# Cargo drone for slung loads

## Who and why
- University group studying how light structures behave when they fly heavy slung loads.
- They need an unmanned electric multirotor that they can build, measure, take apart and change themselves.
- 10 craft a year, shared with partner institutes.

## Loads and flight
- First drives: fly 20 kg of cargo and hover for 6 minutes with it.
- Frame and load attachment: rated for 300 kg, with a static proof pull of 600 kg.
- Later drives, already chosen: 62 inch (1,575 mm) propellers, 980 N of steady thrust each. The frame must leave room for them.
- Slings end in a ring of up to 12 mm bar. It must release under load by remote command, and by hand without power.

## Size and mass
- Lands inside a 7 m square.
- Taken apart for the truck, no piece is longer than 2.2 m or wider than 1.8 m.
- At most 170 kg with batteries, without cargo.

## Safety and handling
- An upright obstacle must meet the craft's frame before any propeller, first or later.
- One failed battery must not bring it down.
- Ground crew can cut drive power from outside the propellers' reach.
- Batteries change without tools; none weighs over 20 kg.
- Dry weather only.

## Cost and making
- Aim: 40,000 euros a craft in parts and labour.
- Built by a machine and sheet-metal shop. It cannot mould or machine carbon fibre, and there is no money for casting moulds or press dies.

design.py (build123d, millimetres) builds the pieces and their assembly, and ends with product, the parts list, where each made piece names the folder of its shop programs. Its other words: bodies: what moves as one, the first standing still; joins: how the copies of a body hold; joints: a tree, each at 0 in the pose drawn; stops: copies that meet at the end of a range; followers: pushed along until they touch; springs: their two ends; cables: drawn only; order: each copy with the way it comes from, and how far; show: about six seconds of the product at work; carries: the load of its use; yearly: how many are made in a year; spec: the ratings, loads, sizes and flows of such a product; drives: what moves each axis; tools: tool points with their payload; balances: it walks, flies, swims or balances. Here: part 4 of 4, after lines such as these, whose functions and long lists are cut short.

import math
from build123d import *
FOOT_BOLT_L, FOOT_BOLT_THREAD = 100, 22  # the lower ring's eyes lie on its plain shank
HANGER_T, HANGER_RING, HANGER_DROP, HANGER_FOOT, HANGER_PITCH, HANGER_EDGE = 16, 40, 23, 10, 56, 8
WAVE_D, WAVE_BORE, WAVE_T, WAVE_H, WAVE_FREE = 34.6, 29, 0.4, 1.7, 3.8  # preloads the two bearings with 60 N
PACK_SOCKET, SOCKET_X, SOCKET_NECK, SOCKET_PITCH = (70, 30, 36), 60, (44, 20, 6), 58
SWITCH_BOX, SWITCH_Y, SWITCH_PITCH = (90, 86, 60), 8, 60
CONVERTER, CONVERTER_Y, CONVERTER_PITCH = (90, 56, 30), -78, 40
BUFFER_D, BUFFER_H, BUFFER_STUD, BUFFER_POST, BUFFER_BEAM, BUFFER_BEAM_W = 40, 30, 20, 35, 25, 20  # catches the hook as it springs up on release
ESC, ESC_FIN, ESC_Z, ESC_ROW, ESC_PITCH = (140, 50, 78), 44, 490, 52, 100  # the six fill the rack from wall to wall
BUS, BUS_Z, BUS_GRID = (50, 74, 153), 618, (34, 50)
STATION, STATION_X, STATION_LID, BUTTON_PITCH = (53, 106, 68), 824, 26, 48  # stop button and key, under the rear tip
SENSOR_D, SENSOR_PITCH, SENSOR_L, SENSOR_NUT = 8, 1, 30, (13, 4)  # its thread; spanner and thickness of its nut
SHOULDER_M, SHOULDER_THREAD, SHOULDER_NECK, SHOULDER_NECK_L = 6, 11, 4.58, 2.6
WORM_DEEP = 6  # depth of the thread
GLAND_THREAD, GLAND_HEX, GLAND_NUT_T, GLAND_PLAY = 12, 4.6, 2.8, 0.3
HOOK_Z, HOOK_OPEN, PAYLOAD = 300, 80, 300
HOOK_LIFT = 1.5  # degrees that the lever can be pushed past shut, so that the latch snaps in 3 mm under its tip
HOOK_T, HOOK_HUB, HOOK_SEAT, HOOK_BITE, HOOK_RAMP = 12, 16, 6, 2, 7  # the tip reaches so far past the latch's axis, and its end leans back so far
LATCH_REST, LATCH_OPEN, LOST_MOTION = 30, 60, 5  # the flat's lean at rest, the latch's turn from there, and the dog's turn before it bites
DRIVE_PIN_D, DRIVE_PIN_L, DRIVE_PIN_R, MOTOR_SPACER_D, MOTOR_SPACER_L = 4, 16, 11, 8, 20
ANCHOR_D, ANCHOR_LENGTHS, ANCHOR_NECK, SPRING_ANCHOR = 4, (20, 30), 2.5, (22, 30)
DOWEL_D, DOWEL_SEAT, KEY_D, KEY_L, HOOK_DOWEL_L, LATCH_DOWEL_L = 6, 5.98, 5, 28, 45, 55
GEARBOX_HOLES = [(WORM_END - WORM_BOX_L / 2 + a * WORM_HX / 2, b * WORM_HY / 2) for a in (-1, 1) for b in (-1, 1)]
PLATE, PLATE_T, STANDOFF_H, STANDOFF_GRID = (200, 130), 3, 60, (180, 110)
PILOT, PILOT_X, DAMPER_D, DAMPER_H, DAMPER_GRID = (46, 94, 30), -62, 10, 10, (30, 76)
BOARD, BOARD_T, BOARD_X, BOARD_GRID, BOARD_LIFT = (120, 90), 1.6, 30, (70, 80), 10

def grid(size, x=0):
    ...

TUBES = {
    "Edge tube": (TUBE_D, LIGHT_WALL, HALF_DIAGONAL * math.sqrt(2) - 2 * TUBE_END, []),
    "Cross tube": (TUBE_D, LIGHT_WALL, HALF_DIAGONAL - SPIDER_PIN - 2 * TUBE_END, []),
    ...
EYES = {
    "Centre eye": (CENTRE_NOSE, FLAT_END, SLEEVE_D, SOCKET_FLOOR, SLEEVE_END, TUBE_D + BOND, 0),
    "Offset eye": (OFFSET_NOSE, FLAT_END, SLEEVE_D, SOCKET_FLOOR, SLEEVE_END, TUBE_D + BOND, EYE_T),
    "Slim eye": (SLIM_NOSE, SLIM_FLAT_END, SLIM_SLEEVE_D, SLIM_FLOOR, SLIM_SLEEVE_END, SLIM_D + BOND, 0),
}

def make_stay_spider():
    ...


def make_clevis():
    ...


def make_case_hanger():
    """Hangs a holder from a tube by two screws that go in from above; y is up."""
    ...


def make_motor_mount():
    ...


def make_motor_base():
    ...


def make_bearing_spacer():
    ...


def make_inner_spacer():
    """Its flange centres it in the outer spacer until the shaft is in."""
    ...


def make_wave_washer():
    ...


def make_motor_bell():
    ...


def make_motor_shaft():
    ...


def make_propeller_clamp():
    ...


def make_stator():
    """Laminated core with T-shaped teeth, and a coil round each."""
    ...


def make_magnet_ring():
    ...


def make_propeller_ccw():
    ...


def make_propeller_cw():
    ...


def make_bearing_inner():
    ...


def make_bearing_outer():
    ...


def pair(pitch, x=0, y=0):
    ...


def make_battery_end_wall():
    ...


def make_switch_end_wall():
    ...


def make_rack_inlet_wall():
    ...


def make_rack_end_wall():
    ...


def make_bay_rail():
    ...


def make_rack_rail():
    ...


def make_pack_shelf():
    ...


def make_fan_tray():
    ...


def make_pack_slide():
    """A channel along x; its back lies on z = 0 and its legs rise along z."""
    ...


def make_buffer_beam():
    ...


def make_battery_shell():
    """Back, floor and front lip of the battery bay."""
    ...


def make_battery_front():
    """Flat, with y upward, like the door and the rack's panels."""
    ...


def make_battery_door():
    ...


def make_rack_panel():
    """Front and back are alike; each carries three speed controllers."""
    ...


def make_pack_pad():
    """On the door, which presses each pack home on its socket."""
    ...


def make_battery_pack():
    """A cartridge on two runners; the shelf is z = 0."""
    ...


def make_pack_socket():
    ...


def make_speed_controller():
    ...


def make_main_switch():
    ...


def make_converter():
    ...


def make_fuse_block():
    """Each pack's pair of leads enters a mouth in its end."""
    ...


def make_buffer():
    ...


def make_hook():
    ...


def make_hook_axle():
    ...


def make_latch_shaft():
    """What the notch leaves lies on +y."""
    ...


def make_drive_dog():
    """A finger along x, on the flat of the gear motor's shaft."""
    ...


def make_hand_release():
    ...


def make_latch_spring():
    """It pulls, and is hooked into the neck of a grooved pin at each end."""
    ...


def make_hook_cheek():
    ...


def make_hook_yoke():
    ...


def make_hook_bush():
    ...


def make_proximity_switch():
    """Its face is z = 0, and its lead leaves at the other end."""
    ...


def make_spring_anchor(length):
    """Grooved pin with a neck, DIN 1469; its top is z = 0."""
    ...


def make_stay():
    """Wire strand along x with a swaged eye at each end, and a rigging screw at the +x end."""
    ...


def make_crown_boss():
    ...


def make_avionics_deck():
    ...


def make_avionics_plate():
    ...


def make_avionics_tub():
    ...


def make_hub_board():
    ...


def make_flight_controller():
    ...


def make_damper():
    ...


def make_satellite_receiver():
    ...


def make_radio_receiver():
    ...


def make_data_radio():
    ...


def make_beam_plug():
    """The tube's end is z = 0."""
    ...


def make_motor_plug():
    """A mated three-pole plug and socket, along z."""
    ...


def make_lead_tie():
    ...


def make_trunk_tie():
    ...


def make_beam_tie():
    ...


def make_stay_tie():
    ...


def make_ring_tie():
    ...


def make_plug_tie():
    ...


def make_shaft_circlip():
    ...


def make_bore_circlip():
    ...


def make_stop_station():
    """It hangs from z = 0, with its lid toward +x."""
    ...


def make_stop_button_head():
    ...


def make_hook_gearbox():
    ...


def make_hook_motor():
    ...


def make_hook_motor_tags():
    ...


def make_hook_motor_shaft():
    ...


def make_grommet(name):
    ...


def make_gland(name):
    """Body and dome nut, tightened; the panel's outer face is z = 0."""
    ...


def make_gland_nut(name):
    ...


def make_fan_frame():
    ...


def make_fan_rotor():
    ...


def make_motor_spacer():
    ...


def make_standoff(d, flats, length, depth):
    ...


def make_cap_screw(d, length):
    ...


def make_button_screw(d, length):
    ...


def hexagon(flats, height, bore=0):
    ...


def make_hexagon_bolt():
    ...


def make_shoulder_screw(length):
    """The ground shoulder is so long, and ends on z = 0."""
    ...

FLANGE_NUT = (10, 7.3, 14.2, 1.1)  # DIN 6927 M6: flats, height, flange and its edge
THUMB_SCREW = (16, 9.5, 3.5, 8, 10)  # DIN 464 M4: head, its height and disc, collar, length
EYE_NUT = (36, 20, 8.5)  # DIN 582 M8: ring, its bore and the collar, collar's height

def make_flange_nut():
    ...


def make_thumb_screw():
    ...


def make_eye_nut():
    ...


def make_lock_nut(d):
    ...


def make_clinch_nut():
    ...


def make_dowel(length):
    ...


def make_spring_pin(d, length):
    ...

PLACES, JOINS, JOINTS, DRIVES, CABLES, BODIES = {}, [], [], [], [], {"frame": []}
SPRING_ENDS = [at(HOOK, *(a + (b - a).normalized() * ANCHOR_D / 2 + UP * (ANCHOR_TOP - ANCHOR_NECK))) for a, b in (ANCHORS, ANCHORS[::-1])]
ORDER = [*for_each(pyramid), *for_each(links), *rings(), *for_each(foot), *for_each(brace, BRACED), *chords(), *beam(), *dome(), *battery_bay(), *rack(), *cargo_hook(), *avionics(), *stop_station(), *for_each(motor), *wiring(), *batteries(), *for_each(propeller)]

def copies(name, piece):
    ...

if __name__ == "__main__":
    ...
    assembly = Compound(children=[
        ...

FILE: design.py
        *copies("Clevis", make_clevis()),  # Clevis
        *copies("Case hanger", make_case_hanger()),  # Case hanger
        *copies("Motor mount", make_motor_mount()),  # Motor mount
        *copies("Motor base", make_motor_base()),  # Motor base
        *copies("Bearing spacer", make_bearing_spacer()),  # Bearing spacer
        *copies("Inner spacer", make_inner_spacer()),  # Inner spacer
        *copies("Wave washer", make_wave_washer()),  # Wave washer
        *copies("Motor bell", make_motor_bell()),  # Motor bell
        *copies("Motor shaft", make_motor_shaft()),  # Motor shaft
        *copies("Propeller clamp", make_propeller_clamp()),  # Propeller clamp
        *copies("Battery end wall", make_battery_end_wall()),  # Battery end wall
        *copies("Switch end wall", make_switch_end_wall()),  # Switch end wall
        *copies("Rack inlet wall", make_rack_inlet_wall()),  # Rack inlet wall
        *copies("Rack end wall", make_rack_end_wall()),  # Rack end wall
        *copies("Bay rail", make_bay_rail()),  # Bay rail
        *copies("Rack rail", make_rack_rail()),  # Rack rail
        *copies("Battery shell", make_battery_shell()),  # Battery shell
        *copies("Battery front", make_battery_front()),  # Battery front
        *copies("Battery door", make_battery_door()),  # Battery door
        *copies("Pack shelf", make_pack_shelf()),  # Pack shelf
        *copies("Pack slide", make_pack_slide()),  # Pack slide
        *copies("Buffer beam", make_buffer_beam()),  # Buffer beam
        *copies("Rack panel", make_rack_panel()),  # Rack panel
        *copies("Fan tray", make_fan_tray()),  # Fan tray
        *copies("Pack pad", make_pack_pad()),  # Pack pad
        *copies("Stay spider", make_stay_spider()),  # Stay spider
        *copies("Hook", make_hook()),  # Hook
        *copies("Hook axle", make_hook_axle()),  # Hook axle
        *copies("Latch shaft", make_latch_shaft()),  # Latch shaft
        *copies("Drive dog", make_drive_dog()),  # Drive dog
        *copies("Hand release", make_hand_release()),  # Hand release
        *copies("Latch spring", make_latch_spring()),  # Latch spring
        *copies("Hook cheek", make_hook_cheek()),  # Hook cheek
        *copies("Hook yoke", make_hook_yoke()),  # Hook yoke
        *copies("Crown boss", make_crown_boss()),  # Crown boss
        *copies("Avionics deck", make_avionics_deck()),  # Avionics deck
        *copies("Avionics plate", make_avionics_plate()),  # Avionics plate
        *copies("Avionics tub", make_avionics_tub()),  # Avionics tub
        *copies("Hub board", make_hub_board()),  # Hub board
        *copies("Stator", make_stator()),  # Stator
        *copies("Magnet ring", make_magnet_ring()),  # Magnet ring
        *copies("Propeller CW", make_propeller_cw()),  # Propeller CW
        *copies("Propeller CCW", make_propeller_ccw()),  # Propeller CCW
        *copies("Bore circlip", make_bore_circlip()),  # Bore circlip
        *copies("Shaft circlip", make_shaft_circlip()),  # Shaft circlip
        *copies("Battery pack", make_battery_pack()),  # Battery pack
        *copies("Pack socket", make_pack_socket()),  # Pack socket
        *copies("Buffer", make_buffer()),  # Buffer

        *copies("Speed controller", make_speed_controller()),  # Speed controller
        *copies("Main switch", make_main_switch()),  # Main switch
        *copies("Converter", make_converter()),  # Converter
        *copies("Fuse block", make_fuse_block()),  # Fuse block
        *copies("Fan frame", make_fan_frame()),  # Fan frame
        *copies("Fan rotor", make_fan_rotor()),  # Fan rotor
        *copies("Stop station", make_stop_station()),  # Stop station
        *copies("Stop button head", make_stop_button_head()),  # Stop button head
        *copies("Grommet", make_grommet("Grommet")),  # Grommet
        *copies("Power grommet", make_grommet("Power grommet")),  # Power grommet
        *copies("Motor grommet", make_grommet("Motor grommet")),  # Motor grommet
        *copies("Cable gland", make_gland("Cable gland")),  # Cable gland
        *copies("Trunk gland", make_gland("Trunk gland")),  # Trunk gland
        *copies("Cable gland nut", make_gland_nut("Cable gland")),  # Cable gland nut
        *copies("Trunk gland nut", make_gland_nut("Trunk gland")),  # Trunk gland nut
        *copies("Hook bush", make_hook_bush()),  # Hook bush
        *copies("Hook gearbox", make_hook_gearbox()),  # Hook gearbox
        *copies("Hook motor", make_hook_motor()),  # Hook motor
        *copies("Hook motor tags", make_hook_motor_tags()),  # Hook motor tags
        *copies("Hook motor shaft", make_hook_motor_shaft()),  # Hook motor shaft
        *copies("Motor spacer", make_motor_spacer()),  # Motor spacer
        *copies("Proximity switch", make_proximity_switch()),  # Proximity switch
        *copies("Stay", make_stay()),  # Stay
        *copies("Flight controller", make_flight_controller()),  # Flight controller
        *copies("Damper", make_damper()),  # Damper
        *copies("Satellite receiver", make_satellite_receiver()),  # Satellite receiver
        *copies("Radio receiver", make_radio_receiver()),  # Radio receiver
        *copies("Data radio", make_data_radio()),  # Data radio
        *copies("Beam plug", make_beam_plug()),  # Beam plug
        *copies("Motor plug", make_motor_plug()),  # Motor plug
        *copies("Lead tie", make_lead_tie()),  # Lead tie
        *copies("Trunk tie", make_trunk_tie()),  # Trunk tie
        *copies("Beam tie", make_beam_tie()),  # Beam tie
        *copies("Stay tie", make_stay_tie()),  # Stay tie
        *copies("Ring tie", make_ring_tie()),  # Ring tie
        *copies("Plug tie", make_plug_tie()),  # Plug tie
        *copies("Bearing inner ring", make_bearing_inner()),  # Bearing inner ring
        *copies("Bearing outer ring", make_bearing_outer()),  # Bearing outer ring
        *copies("Cap screw M3x6", make_cap_screw(3, 6)),  # Cap screw M3x6
        *copies("Cap screw M3x8", make_cap_screw(3, 8)),  # Cap screw M3x8
        *copies("Cap screw M6x16", make_cap_screw(6, 16)),  # Cap screw M6x16
        *copies("Cap screw M6x20", make_cap_screw(6, 20)),  # Cap screw M6x20
        *copies("Cap screw M6x35", make_cap_screw(6, 35)),  # Cap screw M6x35
        *copies("Cap screw M8x50", make_cap_screw(8, 50)),  # Cap screw M8x50
        *copies("Cap screw M8x60", make_cap_screw(8, 60)),  # Cap screw M8x60
        *copies("Cap screw M8x70", make_cap_screw(8, 70)),  # Cap screw M8x70
        *copies("Cap screw M8x80", make_cap_screw(8, 80)),  # Cap screw M8x80
        *copies("Cap screw M8x90", make_cap_screw(8, 90)),  # Cap screw M8x90
        *copies("Cap screw M8x110", make_cap_screw(8, 110)),  # Cap screw M8x110
        *copies("Cap screw M10x45", make_cap_screw(10, 45)),  # Cap screw M10x45
        *copies("Button screw M4x8", make_button_screw(4, 8)),  # Button screw M4x8
        *copies("Button screw M4x10", make_button_screw(4, 10)),  # Button screw M4x10
        *copies("Button screw M4x12", make_button_screw(4, 12)),  # Button screw M4x12
        *copies("Button screw M4x16", make_button_screw(4, 16)),  # Button screw M4x16
        *copies("Button screw M4x40", make_button_screw(4, 40)),  # Button screw M4x40
        *copies("Button screw M8x40", make_button_screw(8, 40)),  # Button screw M8x40
        *copies("Hexagon bolt M8x100", make_hexagon_bolt()),  # Hexagon bolt M8x100
        *copies("Shoulder screw 8x12", make_shoulder_screw(12)),  # Shoulder screw 8x12
        *copies("Shoulder screw 8x20", make_shoulder_screw(20)),  # Shoulder screw 8x20
        *copies("Thumb screw", make_thumb_screw()),  # Thumb screw
        *copies("Flange nut M6", make_flange_nut()),  # Flange nut M6
        *copies("Eye nut M8", make_eye_nut()),  # Eye nut M8
        *copies("Thin nut M8x1", hexagon(*SENSOR_NUT, SENSOR_D)),  # Thin nut M8x1
        *copies("Lock nut M4", make_lock_nut(4)),  # Lock nut M4
        *copies("Lock nut M8", make_lock_nut(8)),  # Lock nut M8
        *copies("Clinch nut M4", make_clinch_nut()),  # Clinch nut M4
        *copies("Dowel 6x45", make_dowel(HOOK_DOWEL_L)),  # Dowel 6x45
        *copies("Dowel 6x55", make_dowel(LATCH_DOWEL_L)),  # Dowel 6x55
        *copies("Grooved pin 4x20", make_spring_anchor(ANCHOR_LENGTHS[0])),  # Grooved pin 4x20
        *copies("Grooved pin 4x30", make_spring_anchor(ANCHOR_LENGTHS[1])),  # Grooved pin 4x30
        *copies("Spring pin 4x16", make_spring_pin(DRIVE_PIN_D, DRIVE_PIN_L)),  # Spring pin 4x16
        *copies("Spring pin 5x28", make_spring_pin(KEY_D, KEY_L)),  # Spring pin 5x28
        *copies("Spring pin 6x40", make_spring_pin(6, 40)),  # Spring pin 6x40
        *copies("Standoff M3x10", make_standoff(3, 5.5, BOARD_LIFT, 5)),  # Standoff M3x10
        *copies("Standoff M4x60", make_standoff(4, 7, STANDOFF_H, 10)),  # Standoff M4x60
        *copies("Standoff M8x35", make_standoff(8, 13, BUFFER_POST, BUFFER_POST / 2)),  # Standoff M8x35
    ])


def made(material, finish, *names):
    return {name: {"folder": name.lower().replace(" ", "_"), "material": material, "finish": finish} for name in names}


def bought(name, material, finish, grams, **more):
    return {"bought": name, "material": material, "finish": finish, "grams": grams, **more}


def thread(d, start, end, male=False, pitch=None):
    return {"male": male, "d": d, "pitch": pitch or {3: 0.5, 4: 0.7, 6: 1, 8: 1.25, 12: 1.5, 16: 1.5}[d], "from": list(start), "to": list(end)}


def carbon_tube(name):
    d, wall, length, holes = TUBES[name]
    order = f"roll-wrapped carbon tube {d} x {d - 2 * wall:g}, 110 GPa, ground outside, cut to {length:.0f}" + ", cross-drilled" * bool(holes)
    return bought(order, "carbon fibre", "#23272a plastic", round(math.pi * (d - wall) * wall * length * CARBON_DENSITY / 1000))


def shoulder_screw(length, grams):
    threads = [thread(SHOULDER_M, (0, 0, -SHOULDER_NECK_L), (0, 0, -SHOULDER_THREAD), True)]
    return bought(f"shoulder screw 8 x {length}, M6, ISO 7379, 12.9", "alloy steel 12.9", "blackened steel", grams, threads=threads)


def tapped(holes, depth=10):
    return [thread(4, (x, y, 0), (x, y, depth)) for x, y in holes]


STANDARDS = {"Cap screw": "ISO4762", "Button screw": "ISO7380", "Thin nut": "ISO4035", "Lock nut": "ISO10511", "Clinch nut": "CLINCH", "Dowel": "ISO2338"}
CARBON_DENSITY = 1.55
MOTOR_SET = "frameless outrunner motor 141 x 35, 36 slots, 42 poles, 52 KV, 24S, 95 A rated, 150 A peak"
GEAR_MOTOR = "worm gear motor 12 V 10 rpm, 3.5 N m, 58 x 40, shaft 8 mm"
FAN = "axial fan 120 x 120 x 38, 12 V 1.5 A, 250 m3/h, 150 Pa"
STOP_STATION = "control station 106 x 68, IP65, with a 40 mm emergency stop button, twist release, 2 NC, and a key switch, 2 NO"
GLAND = "brass cable gland M12 x 1.5, long thread, cable 3 to 6.5 mm, IP68"
TRUNK_GLAND = "brass cable gland M16 x 1.5, long thread, cable 5 to 9 mm, IP68"
BLACK_ANODISED, BRIGHT_ANODISED = "#1f2123 anodised aluminium", "#cfd2d4 anodised aluminium"
ROTORS = [f"rotor {k + 1}" for k in range(6)]

product = {
    "name": "Space-frame cargo hexacopter, 6 m",
    "yearly": 10,
    "pieces": {
        **made("aluminium 6061-T6", "#23272a paint", "Dome rib"),
        **made("aluminium 7075-T6", "#34383b paint", *EYES, "Spider", "Brace lug"),
        **made("aluminium 7075-T6", BRIGHT_ANODISED, "Corner fork", "Stay fork", "Stay spider", "Link", "Node spacer", "Clevis", "Cross block", "Hook cheek", "Hook yoke", "Hand release", "Propeller clamp"),
        **made("aluminium 6061-T6", BLACK_ANODISED, "Post plug", "Stop collar", "Tube cuff", "Foot stem", "Foot plate", "Tube block", "Case hanger", "Crown boss", "Motor mount", "Motor base", "Motor bell"),
        **made("aluminium 6061-T6", "aluminium", "Bearing spacer", "Inner spacer", "Buffer beam"),
        **made("aluminium 6061-T6", BLACK_ANODISED, "Bay rail", "Rack rail", "Pack slide"),
        **made("aluminium 6061-T6", BRIGHT_ANODISED, "Slope band"),
        **made("aluminium 6061-T6", "#4fa8c8 anodised aluminium", "Hub collar"),
        **made("alloy steel 42CrMo4", "zinc steel", "Hook"),
        **made("stainless steel 303", "stainless steel", "Motor shaft", "Hook axle"),
        **made("stainless steel 420", "stainless steel", "Latch shaft"),
        **made("stainless steel 304", "stainless steel", "Drive dog", "Latch spring"),
        **made("aluminium 5052-H32", "#383532 paint", "Battery end wall", "Switch end wall", "Battery shell", "Battery front", "Battery door", "Pack shelf"),
        **made("aluminium 5052-H32", "black paint", "Rack inlet wall", "Rack end wall", "Rack panel", "Fan tray"),
        **made("rubber EPDM", "black rubber", "Foot pad", "Pack pad"),
        **made("acrylic", "clear", "Avionics deck"),
        **made("PETG", "clear", "Avionics tub"),
        **made("phenolic laminate", "#6b4636 plastic", "Avionics plate"),
        **made("FR4", "green", "Hub board"),
        **{name: {"bought": f"{STANDARDS[kind]} {size}"} for name in PLACES for kind, _, size in [name.rpartition(" ")] if kind in STANDARDS},
        **{name: carbon_tube(name) for name in TUBES},
        "Stator": bought(MOTOR_SET, "electrical steel and copper", "copper", 1650),
        "Magnet ring": bought(MOTOR_SET, "steel and neodymium", "black paint", 860),
        "Bearing inner ring": {"bought": "BEARING 6003"},
        "Bearing outer ring": {"bought": "BEARING 6003"},
        "Wave washer": bought(f"wave spring washer 34.6 x 29 x 0.4, free height {WAVE_FREE}, 60 N at {WAVE_H}", "spring steel", "bright steel", 0.9, flexible=True),
        "Bore circlip": bought("bore circlip DIN 472 35 x 1.5, groove 37 x 1.6", "spring steel", "blackened spring steel", 3.3),
        "Shaft circlip": bought("shaft circlip DIN 471 17 x 1, groove 16.2 x 1.1", "spring steel", "blackened spring steel", 0.8),
        "Propeller CW": bought("carbon propeller 42 x 14 inch, two blades, clockwise", "carbon fibre", "#3c4a5e plastic", 330),
        "Propeller CCW": bought("carbon propeller 42 x 14 inch, two blades, anticlockwise", "carbon fibre", "#3c4a5e plastic", 330),
        "Battery pack": bought("slide-in lithium-polymer battery pack 24S 88.8 V 33 Ah 25 C, with handle, fuse, thermistors and a protection board on CAN", "lithium polymer", "#3a3532 plastic", 15000),
        "Pack socket": bought("blind-mate battery connector 120 V 500 A, two poles and data contacts, keyed", "pa6 and copper", "black plastic", 160, threads=tapped(pair(SOCKET_PITCH))),
        "Buffer": bought("rubber buffer 40 x 30 M8, one stud", "rubber", "black rubber", 70, threads=[thread(8, (0, 0, 0), (0, 0, BUFFER_STUD), True)]),
        "Speed controller": bought("sensorless brushless speed controller 24S 200 A, two CAN ports, potted, on a finned heat sink", "aluminium", BLACK_ANODISED, 800, threads=tapped(pair(ESC_PITCH))),
        "Main switch": bought("battery disconnect unit 120 V 500 A with plugs and a terminal strip: contactor with 12 V coil, precharge, shunt on CAN and slow 500 A fuse", "pa6", "grey plastic", 850, threads=tapped(pair(SWITCH_PITCH))),
        "Converter": bought("isolated DC-DC converter 60-110 V to 12 V 10 A, fused, with remote on and off", "aluminium", "aluminium", 260, threads=tapped(pair(CONVERTER_PITCH))),
        "Fuse block": bought("two-pole distribution block 1000 A with six slow 125 A fuses, covered terminals", "pa6 and copper", "dark grey plastic", 1100, threads=tapped(grid(BUS_GRID))),
        "Fan frame": bought(FAN, "pbt, glass-filled", "black plastic", 190),
        "Fan rotor": bought(FAN, "pbt, glass-filled", "dark grey plastic", 130),
        "Stop station": bought(STOP_STATION, "abs", "dark grey plastic", 260, threads=[thread(6, (-STATION[0] / 4, y, 0), (-STATION[0] / 4, y, -12)) for y, _ in pair(HANGER_PITCH)]),
        "Stop button head": bought(STOP_STATION, "pa6", "red plastic", 14),
        "Power grommet": bought("rubber grommet for a 32 mm hole, 32 x 26, 2 mm panel", "rubber", "black rubber", 4, flexible=True),
        "Grommet": bought("rubber grommet for a 25 mm hole, 25 x 19, 2 mm panel", "rubber", "black rubber", 3, flexible=True),
        "Motor grommet": bought("rubber grommet for a 16 mm hole, 16 x 12, 2 mm panel", "rubber", "black rubber", 1.4, flexible=True),
        "Cable gland": bought(GLAND, "brass", "nickel", 17, threads=[thread(12, (0, 0, 0), (0, 0, -GLAND_THREAD), True)]),
        "Cable gland nut": bought(GLAND, "brass", "nickel", 1.5, threads=[thread(12, (0, 0, 0), (0, 0, GLAND_NUT_T))]),
        "Trunk gland": bought(TRUNK_GLAND, "brass", "nickel", 28, threads=[thread(16, (0, 0, 0), (0, 0, -GLAND_THREAD), True)]),
        "Trunk gland nut": bought(TRUNK_GLAND, "brass", "nickel", 2.5, threads=[thread(16, (0, 0, 0), (0, 0, GLAND_NUT_T))]),
        "Hook bush": bought("flanged sintered bush 15 x 21 x 15, flange 27 x 3", "sintered bronze", "bronze", 21),
        "Hook gearbox": bought(GEAR_MOTOR, "zinc alloy", "zinc alloy", 230, threads=tapped(GEARBOX_HOLES, -WORM_DEEP)),
        "Hook motor": bought(GEAR_MOTOR, "nickel steel", "nickel", 160),
        "Hook motor tags": bought(GEAR_MOTOR, "brass", "brass", 0.2),
        "Hook motor shaft": bought(GEAR_MOTOR, "steel", "steel", 19),
        "Motor spacer": bought("aluminium round spacer M4 x 20, plain, outside 8", "aluminium", "aluminium", 2),
        "Proximity switch": bought("inductive proximity switch M8 x 1 x 30, 12 V, NPN, 2 mm on all metals, flush", "brass", "nickel", 12, threads=[thread(SENSOR_D, (0, 0, 0), (0, 0, SENSOR_L), True, SENSOR_PITCH)]),
        "Stay": bought("wire rope stay 6 mm 1 x 19 with swaged eye terminals and a locking rigging screw, 25 kN", "stainless steel 316", "stainless steel", 340),
        "Flight controller": bought("flight controller 5 V 2 W with three gyro and accelerometer sets and two barometers, two supply inputs, two CAN ports", "aluminium", "#a8452f plastic", 80, threads=tapped(grid(DAMPER_GRID))),
        "Damper": bought("rubber buffer mount 10 x 10 M4, two studs", "steel and rubber", "black", 4, threads=[thread(4, (0, 0, 0), (0, 0, -10), True), thread(4, (0, 0, DAMPER_H), (0, 0, DAMPER_H + 8), True)]),
        "Satellite receiver": bought("satellite receiver with compass 5 V, CAN, M8 stud", "pc", "black plastic", 60, threads=[thread(8, (0, 0, 0), (0, 0, -14), True)]),
        "Radio receiver": bought("radio control receiver 2.4 GHz 5 V with a switched kill output of its own", "abs", "black plastic", 18),
        "Data radio": bought("wireless LAN telemetry radio 5 V 3 W, serial port", "aluminium", BLACK_ANODISED, 70),
        "Beam plug": bought("ribbed end plug for round tube 30 x 3", "polyethylene", "black plastic", 4),
        "Motor plug": bought("three-pole motor plug and socket, 8 mm contacts, 180 A, keyed", "pa6", "black plastic", 80),
        "Lead tie": bought("cable tie 4.8 x 200, nylon, 220 N", "pa66", "black plastic", 1.4, flexible=True),
        "Trunk tie": bought("cable tie 4.8 x 160, nylon, 220 N", "pa66", "black plastic", 1.1, flexible=True),
        "Beam tie": bought("cable tie 4.8 x 200, nylon, 220 N", "pa66", "black plastic", 1.4, flexible=True),
        "Stay tie": bought("cable tie 4.8 x 120, nylon, 220 N", "pa66", "black plastic", 0.9, flexible=True),
        "Ring tie": bought("cable tie 4.8 x 250, nylon, 220 N", "pa66", "black plastic", 1.8, flexible=True),
        "Plug tie": bought("cable tie 4.8 x 300, nylon, 220 N", "pa66", "black plastic", 2, flexible=True),
        "Hexagon bolt M8x100": bought("hexagon bolt DIN 931 M8 x 100, 8.8, plain shank", "steel 8.8", "zinc steel", 44, threads=[thread(8, (0, 0, FOOT_BOLT_THREAD - FOOT_BOLT_L), (0, 0, -FOOT_BOLT_L), True)]),
        "Shoulder screw 8x12": shoulder_screw(12, 11.9),
        "Shoulder screw 8x20": shoulder_screw(20, 15.1),
        "Flange nut M6": bought("all-metal flange lock nut DIN 6927 M6, class 10", "steel", "zinc steel", 4, threads=[thread(SHOULDER_M, (0, 0, 0), (0, 0, FLANGE_NUT[1]))]),
        "Thumb screw": bought("knurled thumb screw M4 x 10, with collar, head 16 x 9.5", "stainless steel 303", "blackened steel", 8.5, threads=[thread(4, (0, 0, 0), (0, 0, -THUMB_SCREW[-1]), True)]),
        "Eye nut M8": bought("eye nut DIN 582 M8", "steel C15E", "blackened steel", 50, threads=[thread(8, (0, 0, 0), (0, 0, EYE_NUT[-1]))]),
        **{f"Grooved pin 4x{length}": bought(f"grooved pin with neck DIN 1469 4 x {length}", "steel", "steel", length / 10) for length in ANCHOR_LENGTHS},
        "Spring pin 4x16": bought("slotted spring pin ISO 8752 4 x 16, heavy duty, 11.24 kN", "spring steel", "oiled spring steel", 1),
        "Spring pin 5x28": bought("slotted spring pin ISO 8752 5 x 28, heavy duty, 17.54 kN", "spring steel", "oiled spring steel", 2.6),
        "Spring pin 6x40": bought("slotted spring pin ISO 8752 6 x 40, heavy duty, 26.04 kN", "spring steel", "oiled spring steel", 5.4),
        "Standoff M3x10": bought("hexagon standoff M3 x 10, female-female, 5.5 across flats, brass", "brass", "brass", 1.7, threads=[thread(3, (0, 0, 0), (0, 0, 5)), thread(3, (0, 0, BOARD_LIFT), (0, 0, 5))]),
        "Standoff M4x60": bought("hexagon standoff M4 x 60, female-female, 7 across flats, brass", "brass", "brass", 20, threads=[thread(4, (0, 0, 0), (0, 0, 10)), thread(4, (0, 0, STANDOFF_H), (0, 0, STANDOFF_H - 10))]),
        "Standoff M8x35": bought("hexagon coupling nut M8 x 35, 13 across flats", "steel", "zinc steel", 28, threads=[thread(8, (0, 0, 0), (0, 0, BUFFER_POST))]),
    },
    # Rigged, the truss is one body. Its struts swing on their pins only when the units are unbolted and folded for the truck, and the
    # fan's rotor and the stop button's head move inside their bought units; none of these has a joint here
    "bodies": BODIES,
    # Every screw that ends in a tapped hole has a nylon locking patch. The forks' nuts are tightened to 9 N m, which clamps the eyes;
    # they are slackened for folding. Bonded seats on carbon have a glass scrim against corrosion
    "joins": JOINS,
    "joints": JOINTS,
    "stops": [
        *({"joint": "hook", "at": angle, "between": ["Hook-1", f"Dowel 6x{HOOK_DOWEL_L}-{n + 1}"]} for n, angle in enumerate((-HOOK_LIFT, HOOK_OPEN))),
        *({"joint": "latch", "at": angle, "between": ["Hand release-1", f"Dowel 6x{LATCH_DOWEL_L}-{n + 1}"]} for n, angle in enumerate((0, LATCH_OPEN))),
        {"joint": "release", "at": 0, "between": ["Drive dog-1", "Motor spacer-3"]},
    ],
    "followers": [{"joint": "latch", "between": ["Spring pin 4x16-1", "Drive dog-1"], "toward": -1}],
    "springs": [{"copy": "Latch spring-1", "from": ["frame", list(SPRING_ENDS[0])], "to": ["latch", list(SPRING_ENDS[1])]}],
    "drives": DRIVES,
    "tools": [{"on": "Hook-1", "at": [0, 0, HOOK_Z + HOOK_SEAT], "payload_kg": PAYLOAD}],
    "carries": [{"on": ["Hook-1"], "newtons": round(9.81 * PAYLOAD)}],
    "balances": True,
    # There are two lanes, left and right, each with its own pack, main switch, converter, trunk, fuses and regulator. Either flies the craft.
    # 12 V, 10 A, twice: each converter lies ahead of its contactor, and the key at the rear tip switches both on and off. Its trunk takes it
    #   to the hub board (J1, J2), where logic (F1, F2), stop loop (F3, F4), hook motor (F5) and fan and sensors (F6) each have a fuse.
    # Stop: each lane's coil, and the hook motor's driver U3, are fed through a contact of the stop button at the rear tip. A pulse from the
    #   flight controller closes the contactors, and the board holds each by itself, so a reset or a hang of the controller opens neither.
    #   The button, the key, or the receiver's kill output on its own plug J6 opens both, whatever the controller does.
    # 5 V, 2 A, twice: U1 and U2 feed the flight controller's two inputs (J3, J4), and both the radio receiver (J6); U2 feeds the data radio,
    #   whose serial pair runs from J5 to J3. The flight controller feeds the satellite receiver.
    # Signals: one CAN bus runs down each trunk, and both reach all controllers, shunts and packs (volts, amps, temperatures). The right trunk
    #   brings down the hook motor's pair (limited to 2.4 A), and up the hook's two sensors: lever shut and latch home mean locked.
    "cables": CABLES,
    "order": ORDER,
    "show": [
        {"move": {rotor: 360 for rotor in ROTORS}, "seconds": 1.2},
        {"move": {rotor: 1700 for rotor in ROTORS}, "seconds": 2, "steady": True},
        {"move": {"release": LOST_MOTION + LATCH_OPEN, **{rotor: 2700 for rotor in ROTORS}}, "seconds": 1.5, "steady": True},
        {"move": {"hook": HOOK_OPEN, **{rotor: 3035 for rotor in ROTORS}}, "seconds": 0.5, "steady": True},
        {"move": {"release": 0, **{rotor: 3600 for rotor in ROTORS}}, "seconds": 1.4},
    ],
    "spec": {"size": [5200, 6000, 1282], "grams": 150000, "volts": 88.8},
}
